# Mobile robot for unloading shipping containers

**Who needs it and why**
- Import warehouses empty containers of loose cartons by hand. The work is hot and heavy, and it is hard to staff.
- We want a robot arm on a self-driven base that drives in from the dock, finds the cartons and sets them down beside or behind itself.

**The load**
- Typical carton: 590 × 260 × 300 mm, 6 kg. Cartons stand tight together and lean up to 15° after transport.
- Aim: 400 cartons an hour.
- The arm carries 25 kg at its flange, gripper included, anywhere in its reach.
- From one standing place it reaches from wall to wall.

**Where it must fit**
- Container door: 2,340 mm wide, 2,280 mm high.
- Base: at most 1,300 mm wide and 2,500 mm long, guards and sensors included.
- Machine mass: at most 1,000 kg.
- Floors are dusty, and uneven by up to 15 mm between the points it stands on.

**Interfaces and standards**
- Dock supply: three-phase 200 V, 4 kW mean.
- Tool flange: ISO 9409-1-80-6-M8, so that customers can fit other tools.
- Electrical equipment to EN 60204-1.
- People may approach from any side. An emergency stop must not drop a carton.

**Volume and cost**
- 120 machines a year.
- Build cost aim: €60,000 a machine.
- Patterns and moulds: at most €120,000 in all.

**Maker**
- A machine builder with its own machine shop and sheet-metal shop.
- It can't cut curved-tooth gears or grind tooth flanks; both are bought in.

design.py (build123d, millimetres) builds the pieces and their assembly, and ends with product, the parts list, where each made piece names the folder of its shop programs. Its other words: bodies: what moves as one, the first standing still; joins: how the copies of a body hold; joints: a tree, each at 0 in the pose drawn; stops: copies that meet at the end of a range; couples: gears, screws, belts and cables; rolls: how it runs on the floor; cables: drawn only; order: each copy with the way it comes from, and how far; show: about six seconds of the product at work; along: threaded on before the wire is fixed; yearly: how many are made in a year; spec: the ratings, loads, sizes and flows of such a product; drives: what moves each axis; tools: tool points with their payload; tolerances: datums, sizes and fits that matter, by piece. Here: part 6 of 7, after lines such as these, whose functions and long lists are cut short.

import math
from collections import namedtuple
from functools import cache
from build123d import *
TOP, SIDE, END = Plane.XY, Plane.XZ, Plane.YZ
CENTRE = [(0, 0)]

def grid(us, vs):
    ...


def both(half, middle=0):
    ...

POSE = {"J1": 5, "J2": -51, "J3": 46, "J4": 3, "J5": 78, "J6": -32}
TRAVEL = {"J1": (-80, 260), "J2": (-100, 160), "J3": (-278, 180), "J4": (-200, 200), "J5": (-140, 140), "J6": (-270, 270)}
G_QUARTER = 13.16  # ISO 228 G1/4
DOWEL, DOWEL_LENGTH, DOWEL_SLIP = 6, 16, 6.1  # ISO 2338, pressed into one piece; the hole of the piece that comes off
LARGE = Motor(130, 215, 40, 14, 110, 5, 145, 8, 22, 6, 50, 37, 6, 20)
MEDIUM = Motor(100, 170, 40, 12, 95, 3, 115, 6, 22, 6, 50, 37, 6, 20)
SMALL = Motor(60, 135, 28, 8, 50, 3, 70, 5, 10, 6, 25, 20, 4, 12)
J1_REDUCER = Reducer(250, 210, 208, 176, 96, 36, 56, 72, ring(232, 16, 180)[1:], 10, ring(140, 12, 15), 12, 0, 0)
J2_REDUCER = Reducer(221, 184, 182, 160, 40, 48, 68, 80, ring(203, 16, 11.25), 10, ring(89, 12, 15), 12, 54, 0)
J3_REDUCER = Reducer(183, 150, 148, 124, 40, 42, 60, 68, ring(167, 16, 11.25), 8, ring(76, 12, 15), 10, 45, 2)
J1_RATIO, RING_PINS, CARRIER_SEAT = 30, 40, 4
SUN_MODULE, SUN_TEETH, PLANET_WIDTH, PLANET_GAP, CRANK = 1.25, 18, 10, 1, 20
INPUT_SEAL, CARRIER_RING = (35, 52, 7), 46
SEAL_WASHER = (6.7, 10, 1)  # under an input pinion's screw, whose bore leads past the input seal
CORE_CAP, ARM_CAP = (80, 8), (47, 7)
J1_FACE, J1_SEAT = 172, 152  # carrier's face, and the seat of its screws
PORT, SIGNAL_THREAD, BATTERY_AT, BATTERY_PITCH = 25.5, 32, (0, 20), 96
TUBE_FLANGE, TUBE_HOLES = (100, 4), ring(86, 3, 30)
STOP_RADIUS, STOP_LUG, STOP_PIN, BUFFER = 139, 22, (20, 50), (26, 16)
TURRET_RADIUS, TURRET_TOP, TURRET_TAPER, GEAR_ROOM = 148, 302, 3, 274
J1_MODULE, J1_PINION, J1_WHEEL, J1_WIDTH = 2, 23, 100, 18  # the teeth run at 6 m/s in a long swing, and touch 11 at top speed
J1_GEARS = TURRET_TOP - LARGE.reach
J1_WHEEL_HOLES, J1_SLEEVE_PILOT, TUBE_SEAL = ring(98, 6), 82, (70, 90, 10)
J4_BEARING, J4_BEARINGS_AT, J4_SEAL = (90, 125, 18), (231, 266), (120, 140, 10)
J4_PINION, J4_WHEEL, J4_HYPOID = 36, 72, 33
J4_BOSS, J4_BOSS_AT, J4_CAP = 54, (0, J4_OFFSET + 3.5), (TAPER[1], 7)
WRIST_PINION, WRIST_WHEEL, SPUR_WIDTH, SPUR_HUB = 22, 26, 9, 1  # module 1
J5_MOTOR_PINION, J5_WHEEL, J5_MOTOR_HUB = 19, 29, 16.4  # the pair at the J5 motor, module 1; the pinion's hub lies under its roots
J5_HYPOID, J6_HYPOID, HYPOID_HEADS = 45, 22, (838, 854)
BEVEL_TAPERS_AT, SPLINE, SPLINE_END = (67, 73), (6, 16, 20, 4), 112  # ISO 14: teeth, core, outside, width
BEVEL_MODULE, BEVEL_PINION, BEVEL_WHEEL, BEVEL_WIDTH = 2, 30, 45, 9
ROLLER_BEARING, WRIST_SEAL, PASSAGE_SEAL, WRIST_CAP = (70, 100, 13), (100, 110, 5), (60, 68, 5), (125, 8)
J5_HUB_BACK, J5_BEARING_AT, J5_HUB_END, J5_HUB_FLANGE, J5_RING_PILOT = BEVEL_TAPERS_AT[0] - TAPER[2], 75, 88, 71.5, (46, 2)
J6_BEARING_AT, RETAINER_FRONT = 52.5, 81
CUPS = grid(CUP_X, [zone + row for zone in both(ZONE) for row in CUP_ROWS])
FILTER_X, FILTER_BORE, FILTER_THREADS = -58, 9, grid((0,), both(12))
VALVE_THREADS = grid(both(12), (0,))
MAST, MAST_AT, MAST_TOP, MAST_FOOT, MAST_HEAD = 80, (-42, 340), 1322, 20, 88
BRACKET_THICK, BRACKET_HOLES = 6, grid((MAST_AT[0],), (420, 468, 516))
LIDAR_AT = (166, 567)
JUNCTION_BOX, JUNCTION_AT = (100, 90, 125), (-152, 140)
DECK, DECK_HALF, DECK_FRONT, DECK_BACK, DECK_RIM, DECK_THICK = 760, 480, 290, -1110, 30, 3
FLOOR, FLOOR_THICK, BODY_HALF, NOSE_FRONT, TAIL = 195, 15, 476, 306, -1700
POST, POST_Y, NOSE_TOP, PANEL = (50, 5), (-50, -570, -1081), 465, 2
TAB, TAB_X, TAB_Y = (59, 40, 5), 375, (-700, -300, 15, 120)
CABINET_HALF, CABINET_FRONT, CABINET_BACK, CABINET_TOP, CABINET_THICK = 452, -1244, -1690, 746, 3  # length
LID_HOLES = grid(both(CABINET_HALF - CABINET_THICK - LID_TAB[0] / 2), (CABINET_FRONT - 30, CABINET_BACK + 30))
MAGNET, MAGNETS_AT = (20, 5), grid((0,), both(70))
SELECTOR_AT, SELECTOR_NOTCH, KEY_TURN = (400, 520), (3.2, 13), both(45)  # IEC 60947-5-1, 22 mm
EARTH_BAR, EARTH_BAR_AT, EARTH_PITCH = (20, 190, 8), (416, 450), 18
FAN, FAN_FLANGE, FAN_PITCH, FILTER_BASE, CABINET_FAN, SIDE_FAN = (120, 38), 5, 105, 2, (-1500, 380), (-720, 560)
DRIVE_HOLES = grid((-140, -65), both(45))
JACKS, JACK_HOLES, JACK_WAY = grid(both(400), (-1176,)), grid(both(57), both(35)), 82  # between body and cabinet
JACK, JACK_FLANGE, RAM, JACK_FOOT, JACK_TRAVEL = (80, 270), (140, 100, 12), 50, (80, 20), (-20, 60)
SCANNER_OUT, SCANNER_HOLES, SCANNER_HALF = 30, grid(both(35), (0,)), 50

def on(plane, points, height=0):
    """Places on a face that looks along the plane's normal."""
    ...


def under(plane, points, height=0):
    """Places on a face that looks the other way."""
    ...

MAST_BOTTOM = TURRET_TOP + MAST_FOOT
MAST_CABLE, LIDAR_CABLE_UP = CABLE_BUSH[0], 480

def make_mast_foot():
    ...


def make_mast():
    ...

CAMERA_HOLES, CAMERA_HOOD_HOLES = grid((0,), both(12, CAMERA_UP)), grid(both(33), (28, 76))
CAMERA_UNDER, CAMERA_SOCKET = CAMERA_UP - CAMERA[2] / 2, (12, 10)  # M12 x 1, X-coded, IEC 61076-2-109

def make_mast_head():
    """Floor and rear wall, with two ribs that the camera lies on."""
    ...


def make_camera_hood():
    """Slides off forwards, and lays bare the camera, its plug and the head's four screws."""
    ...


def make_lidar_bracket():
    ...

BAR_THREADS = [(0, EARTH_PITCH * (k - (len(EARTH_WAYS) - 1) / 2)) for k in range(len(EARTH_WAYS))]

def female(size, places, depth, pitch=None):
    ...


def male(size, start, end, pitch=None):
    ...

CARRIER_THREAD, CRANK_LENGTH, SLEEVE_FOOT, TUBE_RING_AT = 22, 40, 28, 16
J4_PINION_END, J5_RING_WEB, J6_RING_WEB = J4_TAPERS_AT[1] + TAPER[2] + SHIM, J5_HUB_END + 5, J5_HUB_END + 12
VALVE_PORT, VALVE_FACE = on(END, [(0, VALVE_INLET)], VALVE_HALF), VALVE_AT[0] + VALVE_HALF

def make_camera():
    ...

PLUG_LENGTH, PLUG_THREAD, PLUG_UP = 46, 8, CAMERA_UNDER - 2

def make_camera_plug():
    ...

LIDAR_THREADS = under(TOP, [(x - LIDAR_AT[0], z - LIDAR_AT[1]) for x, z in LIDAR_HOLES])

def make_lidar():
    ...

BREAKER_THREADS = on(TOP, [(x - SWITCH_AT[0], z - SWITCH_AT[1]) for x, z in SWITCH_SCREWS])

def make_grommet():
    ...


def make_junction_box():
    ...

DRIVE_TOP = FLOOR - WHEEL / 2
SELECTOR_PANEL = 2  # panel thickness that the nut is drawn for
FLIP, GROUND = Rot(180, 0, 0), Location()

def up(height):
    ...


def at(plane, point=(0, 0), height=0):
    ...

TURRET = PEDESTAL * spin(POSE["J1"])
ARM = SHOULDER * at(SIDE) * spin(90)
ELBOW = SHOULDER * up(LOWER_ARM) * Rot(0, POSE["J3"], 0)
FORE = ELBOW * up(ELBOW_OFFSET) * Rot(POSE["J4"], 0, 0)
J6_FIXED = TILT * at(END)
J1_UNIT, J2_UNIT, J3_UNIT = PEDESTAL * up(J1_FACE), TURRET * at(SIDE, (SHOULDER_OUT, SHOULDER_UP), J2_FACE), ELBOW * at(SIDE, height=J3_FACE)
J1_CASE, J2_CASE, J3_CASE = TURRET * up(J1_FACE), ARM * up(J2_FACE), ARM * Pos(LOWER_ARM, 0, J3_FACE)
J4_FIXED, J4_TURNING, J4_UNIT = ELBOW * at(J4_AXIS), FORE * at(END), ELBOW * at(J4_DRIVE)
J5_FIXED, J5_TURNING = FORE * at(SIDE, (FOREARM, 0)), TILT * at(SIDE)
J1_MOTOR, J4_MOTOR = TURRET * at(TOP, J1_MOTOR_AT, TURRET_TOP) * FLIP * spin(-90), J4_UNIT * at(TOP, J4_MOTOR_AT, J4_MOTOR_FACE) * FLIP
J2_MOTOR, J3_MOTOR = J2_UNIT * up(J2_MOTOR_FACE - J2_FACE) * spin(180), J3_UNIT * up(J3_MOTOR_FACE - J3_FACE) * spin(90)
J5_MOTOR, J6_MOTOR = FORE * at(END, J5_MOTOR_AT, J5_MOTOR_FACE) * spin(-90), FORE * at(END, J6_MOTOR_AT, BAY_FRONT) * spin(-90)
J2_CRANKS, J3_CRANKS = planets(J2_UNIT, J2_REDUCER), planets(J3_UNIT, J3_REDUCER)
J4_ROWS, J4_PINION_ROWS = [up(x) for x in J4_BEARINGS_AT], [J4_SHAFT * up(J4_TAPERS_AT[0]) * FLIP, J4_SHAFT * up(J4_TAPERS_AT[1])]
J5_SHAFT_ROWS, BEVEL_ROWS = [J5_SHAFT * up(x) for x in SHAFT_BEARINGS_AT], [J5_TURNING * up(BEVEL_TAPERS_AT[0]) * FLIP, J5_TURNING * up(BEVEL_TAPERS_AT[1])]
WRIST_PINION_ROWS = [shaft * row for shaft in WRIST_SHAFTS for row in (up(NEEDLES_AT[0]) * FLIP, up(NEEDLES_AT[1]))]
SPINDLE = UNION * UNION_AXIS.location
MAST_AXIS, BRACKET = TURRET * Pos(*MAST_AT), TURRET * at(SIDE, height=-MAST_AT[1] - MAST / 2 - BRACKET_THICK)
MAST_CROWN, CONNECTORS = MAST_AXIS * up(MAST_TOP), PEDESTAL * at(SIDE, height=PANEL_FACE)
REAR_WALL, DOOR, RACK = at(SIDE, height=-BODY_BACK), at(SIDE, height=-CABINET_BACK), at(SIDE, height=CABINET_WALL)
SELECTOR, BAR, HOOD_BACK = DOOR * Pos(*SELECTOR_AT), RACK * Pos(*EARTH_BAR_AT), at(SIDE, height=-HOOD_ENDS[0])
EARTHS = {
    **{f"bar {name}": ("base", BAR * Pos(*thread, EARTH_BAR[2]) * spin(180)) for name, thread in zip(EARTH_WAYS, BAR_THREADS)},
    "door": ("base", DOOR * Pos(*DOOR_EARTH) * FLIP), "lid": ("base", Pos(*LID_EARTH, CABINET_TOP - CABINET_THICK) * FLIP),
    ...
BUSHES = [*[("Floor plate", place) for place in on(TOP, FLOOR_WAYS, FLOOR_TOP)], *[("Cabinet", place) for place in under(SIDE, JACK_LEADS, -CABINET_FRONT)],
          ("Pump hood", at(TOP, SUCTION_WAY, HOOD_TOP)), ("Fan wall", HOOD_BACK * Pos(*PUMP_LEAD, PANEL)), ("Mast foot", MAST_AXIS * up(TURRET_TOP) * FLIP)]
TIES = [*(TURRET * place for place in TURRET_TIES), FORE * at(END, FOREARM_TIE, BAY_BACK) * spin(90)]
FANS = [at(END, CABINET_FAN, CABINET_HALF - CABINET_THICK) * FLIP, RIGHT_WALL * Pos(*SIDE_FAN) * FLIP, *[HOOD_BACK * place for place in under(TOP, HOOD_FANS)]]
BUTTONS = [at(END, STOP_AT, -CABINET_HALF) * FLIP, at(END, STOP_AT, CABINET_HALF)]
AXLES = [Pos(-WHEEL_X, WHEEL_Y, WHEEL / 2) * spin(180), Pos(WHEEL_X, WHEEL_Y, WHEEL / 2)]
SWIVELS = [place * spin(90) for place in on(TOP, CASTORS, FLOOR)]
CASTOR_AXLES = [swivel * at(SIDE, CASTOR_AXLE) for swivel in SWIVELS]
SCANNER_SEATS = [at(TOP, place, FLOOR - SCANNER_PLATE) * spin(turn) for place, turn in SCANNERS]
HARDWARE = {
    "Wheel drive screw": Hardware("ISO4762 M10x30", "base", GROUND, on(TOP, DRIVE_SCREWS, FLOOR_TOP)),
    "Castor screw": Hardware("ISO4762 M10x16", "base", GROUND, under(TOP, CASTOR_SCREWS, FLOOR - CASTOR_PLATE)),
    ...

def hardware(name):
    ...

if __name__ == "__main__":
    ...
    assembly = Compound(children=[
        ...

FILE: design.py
        TURRET * up(TURRET_TOP) * make_mast_foot(),  # Mast foot-1
        MAST_AXIS * make_mast(),  # Mast-1
        TURRET * Pos(*JUNCTION_AT, MAST_BOTTOM) * make_junction_box(),  # Junction box-1
        MAST_CROWN * make_mast_head(),  # Mast head-1
        MAST_AXIS * at(END, (0, LIDAR_CABLE_UP), MAST / 2) * make_grommet(),  # Grommet-1
        MAST_CROWN * make_camera(),  # Camera-1
        MAST_CROWN * up(PLUG_UP) * make_camera_plug(),  # Camera plug-1
        MAST_CROWN * make_camera_hood(),  # Camera hood-1
        BRACKET * make_lidar_bracket(),  # Lidar bracket-1
        BRACKET * Pos(*LIDAR_AT, BRACKET_THICK) * make_lidar(),  # Lidar-1
        *hardware("Wheel drive screw"),  # Wheel drive screw
        *hardware("Castor screw"),  # Castor screw
        *hardware("Scanner screw"),  # Scanner screw
        *hardware("Scanner bracket screw"),  # Scanner bracket screw
        *hardware("Jack screw"),  # Jack screw
        *hardware("Pump hood screw"),  # Pump hood screw
        *hardware("Floor unit screw"),  # Floor unit screw
        *hardware("Cabinet stud"),  # Cabinet stud
        *hardware("Cabinet nut"),  # Cabinet nut
        *hardware("Cabinet clinch nut"),  # Cabinet clinch nut
        *hardware("Panel clinch nut"),  # Panel clinch nut
        *hardware("Standoff"),  # Standoff
        *hardware("Fan screw"),  # Fan screw
        *hardware("Fan nut"),  # Fan nut
        *hardware("Hood fan screw"),  # Hood fan screw
        *hardware("Hood fan nut"),  # Hood fan nut
        *hardware("Board screw"),  # Board screw
        *hardware("Main switch screw"),  # Main switch screw
        *hardware("Earth bar stud"),  # Earth bar stud
        *hardware("Earth bar nut"),  # Earth bar nut
        *hardware("Earth bar screw"),  # Earth bar screw
        *hardware("Earth stud"),  # Earth stud
        *hardware("Earth nut"),  # Earth nut
        *hardware("Pedestal earth screw"),  # Pedestal earth screw
        *hardware("Turret earth screw"),  # Turret earth screw
        *hardware("Elbow earth screw"),  # Elbow earth screw
        *hardware("Forearm earth screw"),  # Forearm earth screw
        *hardware("Turret tie screw"),  # Turret tie screw
        *hardware("Forearm tie screw"),  # Forearm tie screw
        *hardware("Deck screw"),  # Deck screw
        *hardware("Deck plate screw"),  # Deck plate screw
        *hardware("Left panel screw"),  # Left panel screw
        *hardware("Right panel screw"),  # Right panel screw
        *hardware("Rear panel screw"),  # Rear panel screw
        *hardware("Cowl screw"),  # Cowl screw
        *hardware("Nose screw"),  # Nose screw
        *hardware("Door screw"),  # Door screw
        *hardware("Lid screw"),  # Lid screw
        *hardware("Touch panel screw"),  # Touch panel screw
        *hardware("Pedestal bolt"),  # Pedestal bolt
        *hardware("Connector plate screw"),  # Connector plate screw
        *hardware("Battery box screw"),  # Battery box screw
        *hardware("Power connector screw"),  # Power connector screw
        *hardware("Cable tube screw"),  # Cable tube screw
        *hardware("J1 carrier screw"),  # J1 carrier screw
        *hardware("J1 case screw"),  # J1 case screw
        *hardware("Centre gear screw"),  # Centre gear screw
        *hardware("J1 motor screw"),  # J1 motor screw
        *hardware("J1 pinion screw"),  # J1 pinion screw
        *hardware("J2 carrier screw"),  # J2 carrier screw
        *hardware("J2 case screw"),  # J2 case screw
        *hardware("J2 motor screw"),  # J2 motor screw
        *hardware("J2 pinion screw"),  # J2 pinion screw
        *hardware("J3 carrier screw"),  # J3 carrier screw
        *hardware("J3 case screw"),  # J3 case screw
        *hardware("J3 motor screw"),  # J3 motor screw
        *hardware("J3 pinion screw"),  # J3 pinion screw
        *hardware("Saddle screw"),  # Saddle screw
        *hardware("Clamp screw"),  # Clamp screw
        *hardware("Seal plate screw"),  # Seal plate screw
        *hardware("Guard tube screw"),  # Guard tube screw
        *hardware("Elbow cover screw"),  # Elbow cover screw
        *hardware("Hose guide screw"),  # Hose guide screw
        *hardware("J4 drive screw"),  # J4 drive screw
        *hardware("J4 motor screw"),  # J4 motor screw
        *hardware("J4 rotor screw"),  # J4 rotor screw
        *hardware("J4 pinion screw"),  # J4 pinion screw
        *hardware("J4 ring screw"),  # J4 ring screw
        *hardware("Forearm bolt"),  # Forearm bolt
        *hardware("Gear case screw"),  # Gear case screw
        *hardware("J5 motor screw"),  # J5 motor screw
        *hardware("J6 motor screw"),  # J6 motor screw
        *hardware("J5 rotor screw"),  # J5 rotor screw
        *hardware("J6 rotor screw"),  # J6 rotor screw
        *hardware("Keeper screw"),  # Keeper screw
        *hardware("Wrist screw"),  # Wrist screw
        *hardware("Clamp ring screw"),  # Clamp ring screw
        *hardware("Forearm cover screw"),  # Forearm cover screw
        *hardware("Wrist cover screw"),  # Wrist cover screw
        *hardware("J5 hub screw"),  # J5 hub screw
        *hardware("J5 ring screw"),  # J5 ring screw
        *hardware("Retainer screw"),  # Retainer screw
        *hardware("J6 ring screw"),  # J6 ring screw
        *hardware("Bevel wheel screw"),  # Bevel wheel screw
        *hardware("Yoke screw"),  # Yoke screw
        *hardware("Cheek screw"),  # Cheek screw
        *hardware("Cup plate screw"),  # Cup plate screw
        *hardware("Gripper back screw"),  # Gripper back screw
        *hardware("Gripper front screw"),  # Gripper front screw
        *hardware("Manifold screw"),  # Manifold screw
        *hardware("Filter screw"),  # Filter screw
        *hardware("Valve screw"),  # Valve screw
        *hardware("Sensor screw"),  # Sensor screw
        *hardware("Pad screw"),  # Pad screw
        *hardware("Guard screw"),  # Guard screw
        *hardware("Mast foot screw"),  # Mast foot screw
        *hardware("Mast screw"),  # Mast screw
        *hardware("Junction box screw"),  # Junction box screw
        *hardware("Mast head screw"),  # Mast head screw
        *hardware("Mast head washer"),  # Mast head washer
        *hardware("Camera screw"),  # Camera screw
        *hardware("Camera washer"),  # Camera washer
        *hardware("Camera hood screw"),  # Camera hood screw
        *hardware("Bracket screw"),  # Bracket screw
        *hardware("Lidar screw"),  # Lidar screw
        *hardware("Turret grease plug"),  # Turret grease plug
        *hardware("Elbow grease plug"),  # Elbow grease plug
        *hardware("Wrist grease plug"),  # Wrist grease plug
        *hardware("Gear case grease plug"),  # Gear case grease plug
        *hardware("Arm vent plug"),  # Arm vent plug
        *hardware("Wrist vent plug"),  # Wrist vent plug
        *hardware("Cable tube O-ring"),  # Cable tube O-ring
        *hardware("J1 case O-ring"),  # J1 case O-ring
        *hardware("J1 motor O-ring"),  # J1 motor O-ring
        *hardware("J2 carrier O-ring"),  # J2 carrier O-ring
        *hardware("J2 case O-ring"),  # J2 case O-ring
        *hardware("J3 case O-ring"),  # J3 case O-ring
        *hardware("J3 carrier O-ring"),  # J3 carrier O-ring
        *hardware("Seal plate O-ring"),  # Seal plate O-ring
        *hardware("J5 hub O-ring"),  # J5 hub O-ring
        *hardware("Retainer O-ring"),  # Retainer O-ring
        *hardware("Filter O-ring"),  # Filter O-ring
        *hardware("J4 pinion shim"),  # J4 pinion shim
        *hardware("J4 hub shim"),  # J4 hub shim
        *hardware("J5 pinion shim"),  # J5 pinion shim
        *hardware("J6 pinion shim"),  # J6 pinion shim
        *hardware("J5 hub shim"),  # J5 hub shim
        *hardware("Flange shim"),  # Flange shim
        *hardware("Bevel shim"),  # Bevel shim
    ])


# ================================================================ The product

YELLOW, BLACK, GLOSS, DARK = "#f2cc0c paint", "#17181a paint", "#0b0c0d paint", "blackened steel"
STEEL, CASE_STEEL, C45, ALLOY, CAST_ALLOY = "mild steel S235", "case-hardening steel 16MnCr5", "steel C45", "aluminium 6061-T6", "aluminium A356"


def made(material, finish, *names):
    return {name: {"folder": name.lower().replace(" ", "_"), "material": material, "finish": finish} for name in names}


def sold(name, grams, material="steel", finish="steel", **more):
    return {"bought": name, "material": material, "finish": finish, "grams": grams, **more}


def servo_pieces(size, motor, rating, brake, grams):
    name = f"AC servo motor 200 V {rating}, {motor.side} flange, with 24 V spring brake of {brake} N m, and absolute encoder"
    threads = female(motor.end_screw, on(TOP, CENTRE, motor.reach), motor.end_depth)
    return {f"{size} motor stator": sold(name, grams[0], finish=BLACK), f"{size} motor rotor": sold(name, grams[1], threads=threads), f"{size} motor encoder": sold(name, grams[2], "PA6", "black plastic")}


def reducer_pieces(joint, reducer, rating, finish, grams):
    name = f"cycloidal reducer {reducer.outer} x {reducer.length}, {rating}, with main bearings and output seal"
    threads = female(reducer.carrier_screw, under(TOP, reducer.carrier_holes), CARRIER_THREAD)
    if reducer.planet:
        inside = {f"{joint} reducer crank": sold(name, grams[2])}
    else:
        threads += female(4, under(TOP, TUBE_HOLES), 10)
        inside = {f"{joint} reducer input": sold(name, grams[2], threads=female(6, on(TOP, J1_WHEEL_HOLES, J1_GEARS - J1_FACE), 14))}
    return {f"{joint} reducer case": sold(name, grams[0], finish=finish), f"{joint} reducer carrier": sold(name, grams[1], threads=threads), **inside}


def bearing_pieces(name, sold_as, *grams):
    return {f"{name} {side} ring": sold(sold_as, grams[k]) if grams else {"bought": sold_as} for k, side in enumerate(("outer", "inner"))}


def seal(size, grams):
    return sold("rotary shaft seal {} x {} x {}, type A, nbr".format(*size), grams, "rubber NBR", "black rubber")


def end_cap(size, grams, rubber="NBR", finish="black rubber"):
    return sold(f"sealing end cap {size[0]} x {size[1]}, {rubber} on steel", grams, f"rubber {rubber}", finish)


def bulkhead(name, grams, thread=25):
    return sold(name, grams, "brass", "nickel", threads=male(thread, 0, -14, 1.5))


NEAR_PLASTIC = [f"{name} screw" for name in ("Saddle", "Clamp", "Elbow cover", "Forearm cover", "Filter", "Sensor", "Mast head", "Camera")]


def standard(name, size):
    kind, sizes = size.split()
    if kind == "SHIM":
        bore, outer, thick = map(float, sizes.split("x"))
        return sold(f"shim washer {sizes.replace('x', ' x ')}, from a set in steps of 0.02", round(0.00785 * math.pi / 4 * (outer**2 - bore**2) * thick, 1))
    if kind == "ORING":
        return {"bought": size, "material": "rubber NBR", "finish": "black rubber"}
    if kind in ("ISO4762", "ISO7380", "ISO10642", "ISO4026"):  # liquid thread lock is kept away from plastics
        size += " nylon patch" if kind == "ISO7380" or name in NEAR_PLASTIC else " thread lock"
    return {"bought": size, "finish": DARK}


CASTOR = "swivel castor, top plate 140 x 110, 160 x 40 polyurethane, 300 kg"
WHEEL_UNIT = "wheel drive 200 V 750 W servo with brake, encoder and planetary gearbox 75:1, wheel 250 x 60 polyurethane, 700 kg"
JACK_UNIT = "levelling jack, linear actuator 24 V 150 W, 4 kN, side load 2 kN, stroke 80, with brake, motor control, load and end switches, hand drive and rubber foot 80"
KEY_SWITCH = "panel key switch 22 mm, 3 positions, maintained, 2 NO"
BUTTON = "emergency stop button 22 mm, 40 mm head, twist release, 2 NC"
AXIAL_FAN = "axial fan 120 x 120 x 38, 24 V 7 W, 185 m3/h"
ROTARY_UNION = "rotary elbow union for vacuum, on a ball race, M16 x 1.5 with thread seal, push-in 16"
BELLOWS = "bellows suction cup 50 mm, 1.5 folds, silicone, G1/4 male with thread seal and restrictor, 66 N"
BEVELS = f"bevel gear set, module {BEVEL_MODULE}, {BEVEL_PINION} and {BEVEL_WHEEL} teeth, hardened and lapped"
LARGE_RATING = "2.5 kW, 12 N m, 30 N m peak, 5000 rpm"
TAPER_ROLLER = "taper roller bearing 32004 X, 20 x 42 x 15, 24 kN"
HYPOIDS = {joint: f"hypoid reducer gear set {ratio}:1, hardened and lapped" for joint, ratio in (("J4", J4_HYPOID), ("J5", J5_HYPOID), ("J6", J6_HYPOID))}

PIECES = {
    **made(STEEL, BLACK, "Floor plate", "Beam", "Stand post", "Arm plate", "Body post", "Nose post", "Side rail", "Cross rail", "Cable duct", "Cabinet", "Lid tab", "Connector plate", "Scanner post"),
    **made("structural steel S355", BLACK, "Scanner bracket", "Scanner guard"),
    **made("aluminium 5052-H32", "aluminium", "Pump hood", "Fan hood", "Fan wall", "Hood end"),
    **made("steel DC01", GLOSS, "Deck", "Deck plate", "Deck insert", "Left panel", "Right panel", "Rear panel", "Cowl", "Nose cover", "Cabinet door"),
    **made(STEEL, GLOSS, "Deck tab", "Long deck tab"),
    **made("steel DC01", "#3a3d42 paint", "Cabinet lid"),
    **made("cast iron", BLACK, "Pedestal"),
    **made("ductile iron", YELLOW, "Turret", "Lower arm"),
    **made(CAST_ALLOY, YELLOW, "Elbow housing", "Forearm"),
    **made(CAST_ALLOY, BLACK, "Wrist housing", "Tilting body"),
    **made("PA12", YELLOW, "Forearm cover"),
    **made("PA12", BLACK, "Wrist cover", "Elbow cover", "Clamp saddle", "Clamp cap", "Left pad cover", "Right pad cover", "Mast head", "Camera hood"),
    **made("PA12", "black plastic", "J4 guard tube"),
    **made(CASE_STEEL, "steel", "J1 centre gear", "J1 pinion"),  # a gear maker grinds their flanks after the quench, to ISO 1328 grade 6; the stock for it is left out
    **made(CASE_STEEL, "steel", "J2 input pinion", "J3 input pinion", "J4 motor pinion", "J4 gear wheel", "Wrist motor pinion", "Wrist pinion", "Wrist gear wheel"),  # flanks not ground
    **made(C45, "steel", "J5 drive shaft", "Cable tube", "J5 hub", "Bearing sleeve"),
    **made(C45, DARK, "J4 hub", "Tool flange", "Washer ring"),
    **made("stainless steel 304", "stainless steel", "End disc", "Clamping disc", "J5 clamp ring"),
    **made("structural steel S355", DARK, "Bearing keeper"),
    **made("rubber NBR", "black rubber", "Manifold gasket", "Notch grommet", "Forearm grommet"),
    **made(ALLOY, "aluminium", "J4 seal plate", "J5 gear case", "J5 motor plate"),
    **made(ALLOY, BLACK, "J4 drive housing", "J6 retainer", "Gripper yoke", "Gripper cheek", "Gripper back", "Gripper front", "Cup plate", "Manifold", "Lidar bracket", "Hose guide"),
    **made(STEEL, BLACK, "Mast foot"),
    **made("aluminium 6063-T6", BLACK, "Mast"),
    **made("acetal (POM)", "black plastic", "Cup guard"),
    **made("FR4", "green", "Stop board"),
    **made(CASE_STEEL, "steel", "J5 motor pinion", "J5 gear wheel"),  # flanks not ground

    **servo_pieces("Slewing", LARGE, LARGE_RATING, 8, (7200, 4000, 300)),
    **servo_pieces("Large", LARGE, LARGE_RATING, 20, (7500, 4100, 300)),
    **servo_pieces("Medium", MEDIUM, "2 kW, 6.4 N m, 19 N m peak, 5000 rpm", 9, (3900, 1900, 200)),
    **servo_pieces("Small", SMALL, "600 W, 1.9 N m, 5.7 N m peak, 6000 rpm", 2.5, (1550, 560, 90)),
    **reducer_pieces("J1", J1_REDUCER, f"hollow, {J1_RATIO}:1, 980 N m", DARK, (7200, 10700, 1600)),
    **reducer_pieces("J2", J2_REDUCER, "120:1, 1225 N m", YELLOW, (4600, 8100, 400)),
    **reducer_pieces("J3", J3_REDUCER, "100:1, 600 N m", YELLOW, (3300, 4640, 320)),
    "J4 hypoid pinion": sold(HYPOIDS["J4"], 260, threads=female(6, on(TOP, CENTRE, J4_PINION_END), 14)),
    "J4 ring gear": sold(HYPOIDS["J4"], 2100),
    "J5 hypoid pinion": sold(HYPOIDS["J5"], 360),
    "J5 ring gear": sold(HYPOIDS["J5"], 390),
    "J6 hypoid pinion": sold(HYPOIDS["J6"], 380),
    "J6 ring gear": sold(HYPOIDS["J6"], 320),
    "J6 bevel pinion": sold(BEVELS, 380, threads=female(6, on(TOP, CENTRE, SPLINE_END), 14)),
    "J6 bevel wheel": sold(BEVELS, 330),
    **bearing_pieces("J4 bearing", "angular contact bearing 71918, 90 x 125 x 18", 290, 260),
    **bearing_pieces("Roller bearing", "crossed roller bearing 70 x 100 x 13, split outer ring, 27.7 kN", 200, 150),
    **bearing_pieces("Bevel bearing", TAPER_ROLLER, 35, 65),
    **bearing_pieces("J4 pinion bearing", TAPER_ROLLER, 35, 65),
    **bearing_pieces("Shaft bearing", "BEARING 6901"),
    **bearing_pieces("Wrist pinion bearing", "combined needle and thrust roller bearing NKXR 17 Z, 17 x 26 x 25, radial 12 kN, axial 16 kN", 42, 11),
    "Tube seal": seal(TUBE_SEAL, 38), "Input seal": seal(INPUT_SEAL, 13), "J4 front seal": seal(J4_SEAL, 62), "Wrist seal": seal(WRIST_SEAL, 16), "Passage seal": seal(PASSAGE_SEAL, 7),
    "Core cap": end_cap(CORE_CAP, 45), "J4 drive cap": end_cap(J4_CAP, 9), "Wrist cap": end_cap(WRIST_CAP, 105), "Arm cap": end_cap(ARM_CAP, 20, "FKM", "#6b4a1c plastic"),
    "Sealing washer": sold("sealing washer for a socket screw M6, {} x {} x {}, nitrile bonded to steel".format(*SEAL_WASHER), 0.3, finish="zinc steel"),
    "Blanking plug": sold("screw plug DIN908 G1/4, steel, hexagon socket 6", 16, finish=DARK, threads=male(G_QUARTER, 0, -12)),
    "Stop pin": {"bought": "ISO2338 {}x{}".format(*STOP_PIN)},
    "Stop buffer": sold("stop buffer {} x {}, polyurethane on a steel bush".format(*BUFFER), 15, finish="black rubber"),
    "Shaft key": sold("parallel key DIN 6885 A 3 x 3 x 8", 0.5),
    **{name: {"bought": f"ISO2338 {DOWEL}x{DOWEL_LENGTH}"} for name in ("J4 drive dowel", "Gear case dowel", "Motor plate dowel", "Wrist dowel")},
    "Tool dowel": {"bought": f"ISO2338 8x{DOWEL_LENGTH}"},
    "Clamp insert": {"bought": "INSERT M6x12"},
    "Cup fitting": sold(BELLOWS, 23, "brass", "nickel", threads=male(G_QUARTER, 0, 9.5)),
    "Suction cup": sold(BELLOWS, 12, "silicone", "#d8d8d0 plastic"),
    "Vacuum filter": sold("vacuum filter 50 x 190, 40 micron, flange-mounted", 200, "PA6", "black plastic", threads=female(4, under(TOP, FILTER_THREADS), 11)),
    "Valve block": sold("valve block, two vacuum and two vent solenoid valves 24 V 4 W, with check valves", 620, "aluminium", "#d9dadc plastic",
                        threads=female(5, under(TOP, VALVE_THREADS), 12) + female(16, VALVE_PORT, 12, 1.5)),
    "Rotary union body": sold(ROTARY_UNION, 60, "aluminium", BLACK, threads=male(16, 0, -10, 1.5)),
    "Rotary union spindle": sold(ROTARY_UNION, 50, "brass", "nickel"),
    "Vacuum sensor": sold("vacuum sensor 24 V, two channels, -1 to 0 bar", 60, "ABS", "#d9dadc plastic"),
    "Hose coupling": sold("reducing bulkhead hose coupling 20 to 16, M25 x 1.5", 20, "PA6", "black plastic", threads=male(25, 0, -14, 1.5)),
    # The cartons hang on the cups by vacuum alone, and are listed with the tool's body
    "Carton": sold("corrugated carton 590 x 260 x 300, filled", 6000, "card", "#a97f45 paint", prop=True),
    "Camera": sold("3D camera 24 V 8 W, Ethernet", 260, "aluminium", BLACK, threads=female(4, under(END, CAMERA_HOLES, -MAST / 2), 8) + male(CAMERA_SOCKET[0], CAMERA_UNDER, CAMERA_UNDER - CAMERA_SOCKET[1], 1)),
    "Camera plug": sold("keyed plug M12 x 1, X-coded, moulded on its lead", 25, "brass", "nickel", threads=female(CAMERA_SOCKET[0], on(TOP, CENTRE), PLUG_THREAD, 1)),
    "Lidar": sold("3D lidar 24 V 12 W, Ethernet", 760, "aluminium", "#2b2d30 paint", threads=female(6, LIDAR_THREADS, 12)),
    "Junction box": sold("junction box with Ethernet switch 24 V 3 W", 700, "aluminium", BLACK),
    "Safety scanner": sold("safety laser scanner 24 V 4 W, 270 degrees, protective field 5 m, four switched field sets, two safety outputs", 670, "aluminium", BLACK, threads=female(6, on(TOP, SCANNER_HOLES), 10)),
    "Touch panel": sold("touch panel 10 inch, 24 V 10 W", 1100, "ABS", "#202328 plastic"),
    "Battery box": sold("encoder back-up battery box 6 V with cells and fuse", 160, "ABS", "black plastic"),
    "Vacuum pump": sold("vacuum pump 200 V 1.1 kW, 40 m3/h, with thermal cut-out", 32000, "aluminium", "grey paint"),
    "Vision computer": sold("vision computer 24 V 120 W", 4500, "aluminium", BLACK),
    "Wheel driver": sold("servo driver 200 V 750 W, 15 A peak, 24 V logic, with fieldbus, encoder input, brake output, safe torque off and safe speed", 1200, "aluminium", "aluminium"),
    "Servo amplifier": sold("six-axis servo amplifier 200 V 3 kVA, 80 A peak, with braking chopper, brake outputs and fan", 11000, "aluminium", "aluminium"),
    "Braking resistor": sold("braking resistor 12 ohm, 500 W continuous, in a guarded case with thermal switch", 2200, "aluminium", "aluminium"),
    "Robot controller": sold("robot controller 24 V 80 W, with encoder inputs, fieldbus, fan, and safe stop, speed and zone monitoring to PL d", 3800, "aluminium", "aluminium"),
    "Power supply": sold("power supply 200 V to 24 V 40 A 960 W, each output fused", 2470, "aluminium", "aluminium"),
    "Contactor": sold("safety contactor, three poles 32 A, with mirror contact, coil 24 V 6 W", 550, "PA6", "grey plastic"),
    "Safety controller": sold("configurable safety controller 24 V 6 W, category 4, PL e: 20 inputs, 12 outputs, pulsed test outputs, feedback loop", 750, "PA6", "#f2cc0c plastic"),
    "Pump starter": sold("motor starter 5 A with short-circuit and overload trip, coil 24 V", 480, "PA6", "grey plastic"),
    "Fan frame": sold(AXIAL_FAN, 180, "PBT", "black plastic"),
    "Fan rotor": sold(AXIAL_FAN, 124, "PBT", "black plastic"),
    "Fan filter": sold("dust filter cassette for a 120 fan, class G3", 45, "PA6", "black plastic"),
    **{name: sold(f"cable tie 7.6 x {length}, screw eye M6, nylon, 540 N", 4, "PA6", "black plastic") for name, length in (("Bundle tie", 370), ("Harness tie", 370), ("Forearm tie", 200))},
    "Cable grommet": sold("push-in cable grommet for a 30 hole", 5, "rubber", "black rubber"),
    "Main switch": sold("main switch and circuit breaker, three poles 30 A", 480, "PA6", "grey plastic", threads=female(4, BREAKER_THREADS, 10)),
    "Mode selector body": sold(KEY_SWITCH, 12, "PA6", "black plastic", threads=male(22, -SELECTOR_PANEL, -16, 1.5)),
    "Mode selector key": sold(KEY_SWITCH, 24, "zinc alloy", "chrome"),
    "Mode selector nut": sold(KEY_SWITCH, 2.5, "PA6", "grey plastic", threads=female(22, on(TOP, CENTRE, -SELECTOR_PANEL), 5, 1.5)),
    "Mode selector contacts": sold(KEY_SWITCH, 31, "PA6", "grey plastic"),
    "Earth bar": sold("earth bar 20 x 8, tinned copper, eight ways M6", 250, "copper", "nickel", threads=female(6, on(TOP, BAR_THREADS, EARTH_BAR[2]), EARTH_BAR[2])),
    "Earth lug": sold("earth ring terminal M6 with toothed lock washer", 2, "brass", "nickel"),
    "Grommet": sold("cable grommet for a 16 hole in a 4 wall", 2, "rubber", "black rubber"),
    "Clamp washer": {"bought": "ISO7089 M6", "finish": DARK},
    "Mains inlet": bulkhead("keyed mains inlet M25 x 1.5, 200 V, three phases and two earth contacts, 32 A", 70),
    "Power connector": sold("keyed modular power connector, size 24 B: 12 contacts of 40 A, 24 of 16 A, and earth", 620, "aluminium", "grey paint"),
    "Signal connector": bulkhead("keyed signal connector M32 x 1.5, 55 contacts, screened", 140, SIGNAL_THREAD),
    "Signal connector nut": sold("lock nut M32 x 1.5", 14, "brass", "nickel", threads=female(SIGNAL_THREAD, on(TOP, CENTRE, 5), 5, 1.5)),
    "Pendant socket": bulkhead("keyed signal connector M25 x 1.5, 19 contacts", 85),
    "Pendant": sold("hand pendant 24 V 5 W, with emergency stop 2 NC, enabling switch, reset and 10 m lead", 1300, "ABS", "#202328 plastic"),
    "Pendant magnet": {"bought": "MAGNET {}x{}".format(*MAGNET)},
    "Eye bolt": sold("eye bolt DIN 580 M6, 750 N", 50, finish="zinc steel", threads=male(6, 0, -13)),
    "Hose union": bulkhead("bulkhead hose union M25 x 1.5", 65),
    "Lock nut": sold("lock nut M25 x 1.5", 12, "brass", "nickel", threads=female(25, on(TOP, CENTRE, 5), 5, 1.5)),
    "Stop button body": sold(BUTTON, 14, "PA6", "black plastic", threads=male(22, -13, -0.5, 1.5)),
    "Stop button head": sold(BUTTON, 14, "PA6", "red plastic"),
    "Stop button nut": sold(BUTTON, 4, "PA6", "grey plastic", threads=female(22, on(TOP, CENTRE, -PANEL), 6, 1.5)),
    "Stop button contacts": sold(BUTTON, 28, "PA6", "grey plastic"),
    "Wheel drive": sold(WHEEL_UNIT, 16000, finish=BLACK, threads=female(10, on(TOP, DRIVE_HOLES, DRIVE_TOP), 20)),
    "Drive wheel": sold(WHEEL_UNIT, 8000, finish="black rubber"),
    "Jack body": sold(JACK_UNIT, 4600, "aluminium", BLACK),
    "Jack ram": sold(JACK_UNIT, 1900),
    "Castor plate": sold(CASTOR, 723, "zinc steel", "zinc steel"),
    "Castor fork": sold(CASTOR, 912, "zinc steel", "zinc steel"),
    "Castor wheel": sold(CASTOR, 635, "rubber", "grey"),
    **{name: standard(name, row.size) for name, row in HARDWARE.items()},
}


def first(*names):
    return [f"{name}-1" for name in names]


def copies(name, count, start=1):
    return [f"{name}-{k}" for k in range(start, start + count)]


def every(name):
    return copies(name, len(HARDWARE[name].seats))


def lugs(*starts):
    return [f"Earth lug-{k}" for k, name in enumerate(EARTHS, 1) if name.startswith(starts)]


def bushes(piece):
    return [f"Cable grommet-{k}" for k, (host, _) in enumerate(BUSHES, 1) if host == piece]


def bearing(name, number):
    return [f"{name} outer ring-{number}", f"{name} inner ring-{number}"]


# Of each joint's motor: stator, encoder, rotor
SERVOS = {joint: [f"{size} motor {part}-{number}" for part in ("stator", "encoder", "rotor")]
          for joint, size, number in zip(POSE, ("Slewing", "Large", "Medium", "Small", "Small", "Small"), (1, 1, 1, 1, 2, 3))}

BODIES = {
    "base": first("Floor plate"),
    "turret": first("Turret", "J1 reducer case", "Tube seal", "Input seal", "J2 reducer carrier", "Mast foot", "Junction box", "Mast", "Mast head", "Camera", "Camera plug", "Camera hood",
                    "Lidar bracket", "Lidar")
    + ["Stop pin-1", "Stop buffer-1", *lugs("turret"), "Grommet-1", *bushes("Mast foot"), "Bundle tie-1", "Harness tie-1", *SERVOS["J1"][:2], *SERVOS["J2"][:2]],
    "lower arm": first("Lower arm", "J2 reducer case", "J3 reducer case", "Arm cap") + ["Clamping disc-2", *copies("Clamp washer", 5)]
    + [copy for name in ("Core cap", "Clamp saddle", "Clamp cap", "Clamp insert") for copy in copies(name, 2)],
    "elbow": first("Elbow housing", "J3 reducer carrier", "Elbow cover", "Hose guide", "Hose coupling", "J4 front seal", "J4 seal plate", "Wrist seal", "J4 drive housing", "J4 drive cap")
    + ["Input seal-2", "Washer ring-1", "Lock nut-4", *lugs("elbow"), "Notch grommet-1", "J4 guard tube-1", *copies("Blanking plug", 2), *SERVOS["J3"][:2], *SERVOS["J4"][:2]]
    + [copy for name in ("J4 bearing outer ring", "J4 pinion bearing outer ring", "J4 drive dowel") for copy in copies(name, 2)],
    "forearm": first("Forearm", "J4 hub", "J4 ring gear", "Forearm cover", "J5 gear case", "J5 motor plate", "Wrist housing", "Wrist cover", "Wrist cap", "J5 clamp ring", "Roller bearing outer ring")
    + ["Wrist seal-2", *lugs("forearm"), *first("Bearing keeper", "Forearm tie", "Forearm grommet"), *copies("Wrist pinion bearing outer ring", 4), *SERVOS["J5"][:2], *SERVOS["J6"][:2]]
    + [copy for name in ("J4 bearing inner ring", "Bearing sleeve", "Shaft bearing outer ring", "Gear case dowel", "Motor plate dowel", "Wrist dowel") for copy in copies(name, 2)],
    "wrist": first("Tilting body", "J5 hub", "J5 ring gear", "Passage seal", "J6 retainer", "Roller bearing inner ring") + ["Roller bearing outer ring-2", "Wrist seal-3", *copies("Bevel bearing outer ring", 2)],
    "tool": first("Tool flange", "J6 bevel wheel", "Tool dowel", "Gripper yoke", "Gripper back", "Gripper front", "Cup plate", "Cup guard", "Valve block", "Vacuum sensor", "Left pad cover", "Right pad cover")
    + ["Roller bearing inner ring-2", "Rotary union body-1", *copies("Cup fitting", len(CUPS)), *copies("Suction cup", len(CUPS))]
    + [copy for name in ("Gripper cheek", "Manifold", "Manifold gasket", "Vacuum filter", "Carton") for copy in copies(name, 2)],
    "J1 input": first("J1 reducer input", "J1 centre gear"),
    "J1 rotor": [SERVOS["J1"][2], "J1 pinion-1", "Clamping disc-1"],
    "J2 rotor": [SERVOS["J2"][2], "J2 input pinion-1", "Sealing washer-1"],
    "J3 rotor": [SERVOS["J3"][2], "J3 input pinion-1", "Sealing washer-2"],
    "J4 rotor": [SERVOS["J4"][2], "J4 motor pinion-1"],
    "J5 rotor": [SERVOS["J5"][2], "J5 motor pinion-1"],
    "J6 rotor": [SERVOS["J6"][2], "Wrist motor pinion-1"],
    **{f"{joint} crank {k}": [f"{joint} reducer crank-{k}"] for joint in ("J2", "J3") for k in (1, 2, 3)},
    "J4 pinion": first("J4 hypoid pinion", "J4 gear wheel", "End disc") + copies("J4 pinion bearing inner ring", 2),
    "J5 shaft": ["J5 drive shaft-1", "J5 gear wheel-1", "Wrist pinion-1", *copies("Shaft key", 2), *copies("Shaft bearing inner ring", 2)],
    "J5 pinion": ["J5 hypoid pinion-1", "Wrist gear wheel-1", *copies("Wrist pinion bearing inner ring", 2)],
    "J6 pinion": ["J6 hypoid pinion-1", "Wrist gear wheel-2", *copies("Wrist pinion bearing inner ring", 2, 3)],
    "J6 bevel": first("J6 bevel pinion", "J6 ring gear") + ["End disc-2", *copies("Bevel bearing inner ring", 2)],
    "hose swivel": ["Rotary union spindle-1"],
    **{f"{side} {part.lower()}": [f"{part}-{k}"] for k, side in ((1, "left"), (2, "right")) for part in ("Drive wheel", "Castor fork", "Castor wheel")},
    "mode key": ["Mode selector key-1"], "left jack": ["Jack ram-1"], "right jack": ["Jack ram-2"],
    **{f"fan {k + 1}": [f"Fan rotor-{k + 1}"] for k in range(len(FANS))},
}
for piece, row in HARDWARE.items():
    BODIES[row.body] += every(piece)

DECK_TABS = copies("Deck tab", 2 * len(TAB_Y)) + copies("Long deck tab", 2)
WELDS = [(piece, "Floor plate-1") for piece in copies("Beam", 2) + copies("Body post", 6) + copies("Nose post", 2) + first("Cable duct", "Cabinet")]
WELDS += [(post, other) for k, post in enumerate(copies("Stand post", 4)) for other in (f"Beam-{k // 2 + 1}", "Arm plate-1")]
WELDS += [(post, f"Side rail-{k // 3 + 1}") for k, post in enumerate(copies("Body post", 6))] + grid(copies("Cross rail", 3), copies("Side rail", 2))
WELDS += grid(DECK_TABS, ["Deck-1"]) + grid(copies("Lid tab", len(LID_HOLES)), ["Cabinet-1"]) + [first("Fan wall", "Fan hood"), first("Hood end", "Pump hood")]
WELDS += [(f"Scanner post-{k}", f"Scanner {plate}-{k}") for k in (1, 2) for plate in ("bracket", "guard")]

# What is pressed into or onto each piece; studs, standoffs and clinch nuts lock into the sheet as they are pressed
PRESSED = {
    **{f"{piece}-1": bushes(piece) for piece in ("Floor plate", "Pump hood", "Fan wall", "Mast foot")},
    "Cabinet-1": [*bushes("Cabinet"), *every("Earth bar stud"), *every("Cabinet stud"), *every("Cabinet clinch nut"), *every("Standoff")],
    "Cabinet door-1": ["Earth stud-1"], "Cabinet lid-1": ["Earth stud-2"], "Left panel-1": every("Panel clinch nut"),
    "Turret-1": first("Tube seal", "Input seal", "Stop pin"), "Stop pin-1": ["Stop buffer-1"],
    "Lower arm-1": ["Arm cap-1", *copies("Core cap", 2)],
    "Clamp saddle-1": ["Clamp insert-1"], "Clamp saddle-2": ["Clamp insert-2"],  # the knurled inserts are pressed in hot
    "Elbow housing-1": ["Input seal-2", "Notch grommet-1", "J4 front seal-1", *copies("J4 bearing outer ring", 2), *copies("J4 drive dowel", 2)],
    "J4 seal plate-1": ["Wrist seal-1"],
    "J4 drive housing-1": ["J4 drive cap-1", *copies("J4 pinion bearing outer ring", 2)],
    "J4 hypoid pinion-1": ["J4 gear wheel-1", *copies("J4 pinion bearing inner ring", 2)],
    "J4 hub-1": copies("J4 bearing inner ring", 2),
    "Forearm-1": ["Shaft bearing outer ring-2", "Forearm grommet-1", *copies("Gear case dowel", 2), *copies("Wrist dowel", 2)],
    "J5 gear case-1": ["Shaft bearing outer ring-1", *copies("Motor plate dowel", 2)],
    "J5 drive shaft-1": ["J5 gear wheel-1", "Wrist pinion-1", *copies("Shaft bearing inner ring", 2)],
    "J5 hypoid pinion-1": ["Wrist gear wheel-1"], "J6 hypoid pinion-1": ["Wrist gear wheel-2"],
    "Bearing sleeve-1": ["Wrist pinion bearing outer ring-1"], "Bearing sleeve-2": ["Wrist pinion bearing outer ring-3"],
    "Wrist housing-1": ["Wrist seal-2", "Wrist cap-1", "Wrist pinion bearing outer ring-2", "Wrist pinion bearing outer ring-4"],
    "J5 hub-1": ["Roller bearing inner ring-1", *copies("Bevel bearing outer ring", 2)],
    "J6 bevel pinion-1": ["J6 ring gear-1", *copies("Bevel bearing inner ring", 2)],
    "Tilting body-1": ["Passage seal-1"],
    "J6 retainer-1": ["Wrist seal-3"],
    "Tool flange-1": ["Tool dowel-1", "Roller bearing inner ring-2"],
}


def point(frame, *local):
    return list((frame * Pos(*local)).position)


def way(frame, x=0, y=0, z=1):
    return list((frame * Pos(x, y, z)).position - frame.position)


def hinge(body, carrier, frame):
    return {"name": body, "type": "hinge", "on": carrier, "moves": body, "at": point(frame), "axis": way(frame)}


# The ranges are those of the bare arm. Only J1 has a hard stop; the controller ends the others, and its zones keep arm, gripper and cartons clear of
#   base, mast and wrist
LINKS = ("base", "turret", "lower arm", "elbow", "forearm", "wrist", "tool")
AXES = (J1_CASE * up(J1_REDUCER.flange_from), J2_UNIT * up(J2_REDUCER.flange_from) * FLIP, J3_UNIT * up(J3_REDUCER.flange_from) * FLIP,
        J4_FIXED * J4_ROWS[1], J5_FIXED * up(J5_BEARING_AT) * FLIP, J6_FIXED * up(J6_BEARING_AT))
JOINTS = [{**hinge(LINKS[k + 1], LINKS[k], AXES[k]), "name": name, "range": [end - POSE[name] for end in TRAVEL[name]]} for k, name in enumerate(POSE)]
JOINTS += [hinge("J1 input", "turret", J1_CASE * up(SLEEVE_FOOT)), hinge("J1 rotor", "turret", J1_MOTOR), hinge("J2 rotor", "turret", J2_MOTOR), hinge("J3 rotor", "elbow", J3_MOTOR),
           hinge("J4 rotor", "elbow", J4_MOTOR), hinge("J4 pinion", "elbow", J4_PINION_ROWS[1]), hinge("J5 rotor", "forearm", J5_MOTOR), hinge("J5 shaft", "forearm", J5_SHAFT_ROWS[0]),
           hinge("J5 pinion", "forearm", WRIST_PINION_ROWS[1]), hinge("J6 rotor", "forearm", J6_MOTOR), hinge("J6 pinion", "forearm", WRIST_PINION_ROWS[3]), hinge("J6 bevel", "wrist", BEVEL_ROWS[1])]
JOINTS += [hinge(f"{joint} crank {k + 1}", carrier, place * up(CRANK_LENGTH)) for joint, carrier, places in (("J2", "turret", J2_CRANKS), ("J3", "elbow", J3_CRANKS)) for k, place in enumerate(places)]
JOINTS += [hinge(f"fan {k + 1}", "base", fan * up(FAN_FLANGE)) for k, fan in enumerate(FANS)]  # they run whenever the main switch is on
JOINTS += [hinge("hose swivel", "tool", SPINDLE * up(17))]  # the hose holds it still while the tool turns
for side, axle, swivel, castor_axle in zip(("left", "right"), AXLES, SWIVELS, CASTOR_AXLES):
    JOINTS += [hinge(f"{side} drive wheel", "base", axle * at(END)), hinge(f"{side} castor fork", "base", swivel), hinge(f"{side} castor wheel", f"{side} castor fork", castor_axle)]
JOINTS += [{**hinge("mode key", "base", SELECTOR), "range": list(KEY_TURN)}]  # automatic, off, manual
JACK_PARTS = {f"{side} jack": [f"Jack body-{k}", f"Jack ram-{k}"] for k, side in ((1, "left"), (2, "right"))}
JOINTS += [{**hinge(jack, "base", place), "type": "slide", "range": list(JACK_TRAVEL)} for jack, place in zip(JACK_PARTS, on(TOP, JACKS, FLOOR))]


def couple(follows, drive, ratio, *between, **more):
    return {"follows": follows, "drive": drive, "ratio": ratio, "between": list(between), **more}


# A hypoid "unit" is a loose, matched pinion and ring gear, which run in the arm's own bearings and are set by shims. J5 also rolls the bevel pair, so that
#   the J6 motor turns 26 degrees for each degree of J5 to hold J6 still; the couples leave that share out
SPUR_RATIO = WRIST_WHEEL / WRIST_PINION
COUPLES = [
    couple("J1 input", "J1", -J1_RATIO, *first("J1 reducer input", "J1 reducer carrier"), unit=True),
    couple("J1 rotor", "J1 input", J1_WHEEL / J1_PINION, *first("J1 pinion", "J1 centre gear")),
    *[couple(f"{joint} crank {k}", joint, -RING_PINS, f"{joint} reducer crank-{k}", f"{joint} reducer case-1", unit=True) for joint in ("J2", "J3") for k in (1, 2, 3)],
    couple("J2 rotor", "J2 crank 1", -J2_REDUCER.planet / SUN_TEETH, *first("J2 input pinion", "J2 reducer crank")),
    couple("J3 rotor", "J3 crank 1", -J3_REDUCER.planet / SUN_TEETH, *first("J3 input pinion", "J3 reducer crank")),
    couple("J4 pinion", "J4", J4_HYPOID, *first("J4 hypoid pinion", "J4 ring gear"), unit=True),
    couple("J4 rotor", "J4 pinion", J4_WHEEL / J4_PINION, *first("J4 motor pinion", "J4 gear wheel")),
    couple("J5 pinion", "J5", J5_HYPOID, *first("J5 hypoid pinion", "J5 ring gear"), unit=True),
    couple("J5 shaft", "J5 pinion", -SPUR_RATIO, "Wrist pinion-1", "Wrist gear wheel-1"),
    couple("J5 rotor", "J5 shaft", -J5_WHEEL / J5_MOTOR_PINION, *first("J5 motor pinion", "J5 gear wheel")),
    couple("J6 bevel", "J6", -BEVEL_WHEEL / BEVEL_PINION, *first("J6 bevel pinion", "J6 bevel wheel")),
    couple("J6 pinion", "J6 bevel", J6_HYPOID, *first("J6 hypoid pinion", "J6 ring gear"), unit=True),
    couple("J6 rotor", "J6 pinion", -SPUR_RATIO, "Wrist motor pinion-1", "Wrist gear wheel-2"),
]

# At the joint: rated and peak N m, degrees a second. The ratios are 130, 120, 100, 66, 81 and 39.
RATINGS = {"J1": (980, 2450, 210), "J2": (1225, 3060, 210), "J3": (520, 1500, 265), "J4": (100, 250, 420), "J5": (110, 210, 420), "J6": (55, 135, 720)}
DRIVES = [{"joint": joint, "by": SERVOS[joint][::2], "rated": rated, "peak": peak, "speed": speed, "brake": True} for joint, (rated, peak, speed) in RATINGS.items()]
DRIVES[-1]["with"] = "J5"
DRIVES += [{"joint": f"{side} drive wheel", "by": [f"Wheel drive-{k}", f"Drive wheel-{k}"], "rated": 160, "peak": 400, "speed": 230, "brake": True} for k, side in ((1, "left"), (2, "right"))]
DRIVES += [{"joint": jack, "by": parts, "rated": 4000, "peak": 5000, "speed": 20, "brake": True} for jack, parts in JACK_PARTS.items()]
# At work the base stands on its two braked wheels and two jacks, 1,306 apart. Each jack runs down until it bears, and then both lift the castors clear of load, so that an uneven floor
#   doesn't rock it. With the loaded arm at full reach, the wheels carry 3,900 to 6,100 N and the jacks 4,700 to 2,500 (2,800 at most on one). The weight restores 3,600 N m sideways and
#   4,700 ahead, against 1,460 from the arm; moves are planned within 2,300. At a friction of 0.4 the four feet hold 2,300 N m about J1, and 2,000 under that tilt. The J1 brake gives 1,040
#   when the mains fail. Moves and stops are planned within 900, which stops the arm's 202 kg m2 from top speed in 0.82 s, before the brakes close.
# The other brakes hold 2,400 N m at J2, 900 at J3 and 203 at J5, against at most 1,360, 520 and 107 from gravity.
# J5 holds the gripper and two cartons within its rating in every pose.


# ---- Order of assembly


def put(what, frame=GROUND, travel=0):
    """Brings pieces in along the frame's z axis, from so far out."""
    step = {"put": [what] if isinstance(what, str) else what}
    return {**step, "from": way(frame, z=math.copysign(1, travel)), "travel": abs(travel)} if travel else step


def steer(what, frame, *moves):
    return {**put(what), "path": [way(frame, *move) for move in moves]}


def fasten(name, travel=120):
    return put(every(name), HARDWARE[name].frame * HARDWARE[name].seats[0], travel)


def singly(name, travel):
    """One step for each copy, along its own axis."""
    return [put(copy, HARDWARE[name].frame * seat, travel) for copy, seat in zip(every(name), HARDWARE[name].seats)]


def lay(name):
    return fasten(f"{name} O-ring", -20)


def group(name, *steps):
    return {"group": name, "steps": list(steps)}


def reducer_parts(joint):
    return first(f"{joint} reducer case", f"{joint} reducer carrier") + copies(f"{joint} reducer crank", 3)


def hypoid_cartridge(joint, frame, k):
    return [group(f"{joint} sleeve", put(f"Bearing sleeve-{k}"), put(bearing("Wrist pinion bearing", 2 * k - 1), frame, 30)),
            group(f"{joint} cartridge", put(f"{joint} hypoid pinion-1"), put(f"{joint} pinion shim-1", frame, -50), put(f"@{joint} sleeve", frame, -50), put(f"{joint} pinion shim-2", frame, 90))]


def lowered(what, frame, travel, *moves):
    """Lowers pieces behind a wall, and brings them up to it along the frame's z axis."""
    return {**put(what), "path": [*(way(frame, *move) for move in ((0, 0, travel), *moves)), [0, 0, CABINET_TOP - FLOOR]]}


def fit_fan(k):
    frame, screws, nuts = FANS[k - 1], copies("Fan screw", 4, 4 * k - 3), copies("Fan nut", 4, 4 * k - 3)
    return [lowered([f"Fan frame-{k}", f"Fan rotor-{k}"], frame, 20), put(screws, frame, -30),
            *[lowered(pair, frame, 12, (side, 0, 0)) for pair, side in ((nuts[:2], -20), (nuts[2:], 20))]]


def hood_fan(k):
    """Its screws go into the flange that will lie on the wall; the key reaches them through the holes of the other flange."""
    frame, screws = FANS[k - 1], copies("Hood fan screw", 4, 4 * (k - 3) + 1)
    return group(f"hood fan {k}", put([f"Fan frame-{k}", f"Fan rotor-{k}"]), *[steer(pair, frame, (0, 0, 20), (side, 0, 0)) for pair, side in ((screws[:2], -20), (screws[2:], 20))])


def fit_button(k):
    frame = BUTTONS[k - 1]
    return [put([f"Stop button body-{k}", f"Stop button head-{k}"], frame, 30), lowered(f"Stop button nut-{k}", frame, -30), lowered(f"Stop button contacts-{k}", frame, -30)]


AHEAD, FORE_SIDE, ELBOW_SIDE = at(SIDE) * FLIP, FORE * at(SIDE), ELBOW * at(SIDE)
ORDER = [
    put("Floor plate-1"), put(copies("Beam", 2) + copies("Body post", 6) + copies("Nose post", 2) + ["Cable duct-1"], travel=50), put(copies("Stand post", 4), travel=50),
    put("Arm plate-1", travel=50), put(copies("Side rail", 2), travel=50), put(copies("Cross rail", 3), travel=50),
    group("cabinet", put("Cabinet-1"), put(copies("Lid tab", len(LID_HOLES)), travel=20), put([*every("Earth bar stud"), *every("Cabinet stud"), *every("Standoff")], RACK, -30),
          *singly("Cabinet clinch nut", 20)),
    put("@cabinet", travel=100), put(bushes("Floor plate"), travel=30), put(bushes("Cabinet"), RACK, -30),
    put(first("Wheel drive", "Drive wheel"), travel=-100), put(["Wheel drive-2", "Drive wheel-2"], travel=-100), fasten("Wheel drive screw"),
    *[put([f"Castor {part}-{k}" for part in ("plate", "fork", "wheel")], travel=-50) for k in (1, 2)], *[steer(copies("Castor screw", 8)[k::2], GROUND, (0, 0, -20), (side, 0, 0), (0, 0, -200)) for k, side in enumerate(both(60))],
    *[group(f"scanner {k}", put(f"Scanner guard-{k}"), put(f"Scanner post-{k}", travel=20), put(f"Scanner bracket-{k}", travel=20), steer(f"Safety scanner-{k}", seat, (0, 0, -2), (150, 0, 0)),
            put(copies("Scanner screw", 2, 2 * k - 1), travel=30)) for k, seat in enumerate(SCANNER_SEATS, 1)],
    *[steer(f"@scanner {k}", seat, (0, 0, -5), (0, 200, 0)) for k, seat in enumerate(SCANNER_SEATS, 1)], fasten("Scanner bracket screw"),
    put(first("Vacuum pump", "Vision computer", "Braking resistor") + copies("Wheel driver", 2), travel=100), fasten("Floor unit screw"),
    group("pump hood", put("Pump hood-1"), put("Hood end-1", HOOD_BACK, -20), put(bushes("Pump hood"), travel=20)),
    hood_fan(3), hood_fan(4),
    group("fan hood", put("Fan hood-1"), put("Fan wall-1", HOOD_BACK, 20), put(bushes("Fan wall"), HOOD_BACK, 20),
          *[steer(f"@hood fan {k}", GROUND, (0, 20, 0), (0, 0, -260)) for k in (3, 4)], fasten("Hood fan nut", 20)),
    steer("@pump hood", GROUND, (0, 0, 20), (0, 70, 0), (0, 0, DECK)), put("@fan hood", travel=DECK), steer(every("Pump hood screw"), GROUND, (0, 0, 30), (0, -60, 0), (0, 0, DECK)),
    lowered(first("Servo amplifier", "Robot controller", "Power supply", "Pump starter", "Safety controller") + copies("Contactor", 2), RACK, 30), lowered("Earth bar-1", RACK, 200),
    lowered([*every("Cabinet nut"), *every("Earth bar nut"), *lugs("bar")], RACK, 200), lowered(every("Earth bar screw"), RACK, 200), lowered("Stop board-1", RACK, 200), lowered(every("Board screw"), RACK, 200),

    group("J1 reducer", put(first("J1 reducer carrier", "J1 reducer case", "J1 reducer input")), lay("Cable tube"), put("J1 centre gear-1", travel=30), fasten("Centre gear screw")),

    group("turret", put("Turret-1"), put(first("Tube seal", "Stop pin"), travel=-70), put("Stop buffer-1", travel=-70), put("Input seal-1", J2_UNIT, -40), *singly("Turret grease plug", 20),
          put("Bundle tie-1", TIES[0], 20), put("Harness tie-1", TIES[1], 20), *singly("Turret tie screw", 40), lay("J1 case"), put("@J1 reducer", travel=-70), fasten("J1 case screw"),
          put("Cable tube-1", travel=-140), fasten("Cable tube screw"), put(lugs("turret"), travel=20), fasten("Turret earth screw")),
    group("connectors", put("Connector plate-1"), put(first("Power connector", "Signal connector", "Hose union", "Battery box"), CONNECTORS, 30),
          put(first("Lock nut", "Signal connector nut"), CONNECTORS, -30), fasten("Power connector screw"), fasten("Battery box screw")),
    group("pedestal", put("Pedestal-1"), put(lugs("pedestal"), travel=-180), fasten("Pedestal earth screw", 180),
          put("@connectors", CONNECTORS, 30), fasten("Connector plate screw"), put("@turret", travel=80), fasten("J1 carrier screw", 180)),
    group("deck", put("Deck-1"), put(DECK_TABS, travel=-20)), put("@deck", travel=100), fasten("Deck screw"),
    put("@pedestal", travel=250), *[steer(copies("Pedestal bolt", 2, k), GROUND, (0, 0, 50), (side, 0, 0), (0, 0, 300)) for k, side in ((1, -100), (3, 100))],
    steer("Deck plate-1", GROUND, (0, 0, 10), (0, -500, 0)), steer("Deck insert-1", GROUND, (0, 0, 10), (0, 300, 0)), fasten("Deck plate screw", 30),

    group("J1 motor", put(SERVOS["J1"]), put("J1 pinion-1", J1_MOTOR, 60), put("Clamping disc-1", J1_MOTOR, 20), fasten("J1 pinion screw")),
    lay("J1 motor"), put("@J1 motor", J1_MOTOR, -300), fasten("J1 motor screw", 250),
    group("lower arm", put("Lower arm-1"), put(copies("Core cap", 2), ARM, -60), put("Arm cap-1", ARM, 20), *singly("Arm vent plug", 20),
          lay("J2 case"), put(reducer_parts("J2"), ARM, -50), fasten("J2 case screw"), lay("J3 case"), put(reducer_parts("J3"), ARM, -50), fasten("J3 case screw")),
    lay("J2 carrier"), put("@lower arm", ARM, 200), fasten("J2 carrier screw"),
    group("J2 motor", put(SERVOS["J2"]), put("J2 input pinion-1", J2_MOTOR, 60), put("Sealing washer-1", J2_MOTOR, 20), fasten("J2 pinion screw")),
    put("@J2 motor", J2_MOTOR, -200), fasten("J2 motor screw", 250),

    group("J4 hub", put("J4 hub-1"), put("J4 hub shim-2", J4_FIXED, -70)),
    group("J4 ring", put("J4 ring gear-1"), put("J4 hub shim-1", J4_FIXED, 20)),
    group("J4 pinion", put("J4 hypoid pinion-1"), put("J4 gear wheel-1", J4_UNIT, 60), put("J4 pinion shim-1", J4_UNIT, 60)),
    group("J4 motor", put(SERVOS["J4"]), put("J4 motor pinion-1", J4_MOTOR, 30), fasten("J4 rotor screw")),
    # A tube through the empty second seat backs the first cone while the pinion is pressed in; the pinion then stands on the anvil for the second. So also in the J5 hub.
    group("J4 drive", put("J4 drive housing-1"), put(bearing("J4 pinion bearing", 1), J4_UNIT, -20), put("@J4 pinion", J4_UNIT, -60), put(bearing("J4 pinion bearing", 2), J4_UNIT, 40),
          put("J4 pinion shim-2", J4_UNIT, 30), put("End disc-1", J4_UNIT, 30), fasten("J4 pinion screw"), put("J4 drive cap-1", J4_UNIT, 20)),
    group("seal plate", put("J4 seal plate-1"), put("Wrist seal-1", J4_FIXED, -20)),
    group("hose guide", put("Hose guide-1"), put("Hose coupling-1", ELBOW_SIDE, 50), put("Lock nut-4", ELBOW_SIDE, -30)),
    group("elbow", put("Elbow housing-1"), put("Input seal-2", ELBOW_SIDE, -40), put(copies("Blanking plug", 2), ELBOW_SIDE, 30),
          put(bearing("J4 bearing", 2), J4_FIXED, 50), put("J4 front seal-1", J4_FIXED, 30), put("@J4 hub", J4_FIXED, 80),  # a tube backs the inner ring while the hub is pressed in
          put(bearing("J4 bearing", 1), J4_FIXED, -110), put("@J4 ring", J4_FIXED, -100), fasten("J4 ring screw"), fasten("Seal plate O-ring", -50), put("@seal plate", J4_FIXED, -50), fasten("Seal plate screw"),
          put(copies("J4 drive dowel", 2), J4_UNIT, 20), put("@J4 drive", J4_UNIT, 90), fasten("J4 drive screw"), put("@J4 motor", J4_UNIT, 70), fasten("J4 motor screw", 170),
          put("@hose guide", ELBOW_SIDE, -50), fasten("Hose guide screw"), put(lugs("elbow"), ELBOW_SIDE, -20), fasten("Elbow earth screw"), *singly("Elbow grease plug", 40)),
    lay("J3 carrier"), put("@elbow", ELBOW_SIDE, -60), put("Washer ring-1", ELBOW_SIDE, -40), fasten("J3 carrier screw"),
    group("J3 motor", put(SERVOS["J3"]), put("J3 input pinion-1", J3_MOTOR, 60), put("Sealing washer-2", J3_MOTOR, 20), fasten("J3 pinion screw")),
    put("@J3 motor", J3_MOTOR, -200), fasten("J3 motor screw", 200),

    group("retainer", put("J6 retainer-1"), put("Wrist seal-3", J6_FIXED, 20)),
    group("flange", put("Tool flange-1"), put("Tool dowel-1", J6_FIXED, 20), put("@retainer", J6_FIXED, -70), put("Flange shim-2", J6_FIXED, -60), put(bearing("Roller bearing", 2), J6_FIXED, -60),
          put("J6 bevel wheel-1", J6_FIXED, -50), fasten("Bevel wheel screw")),
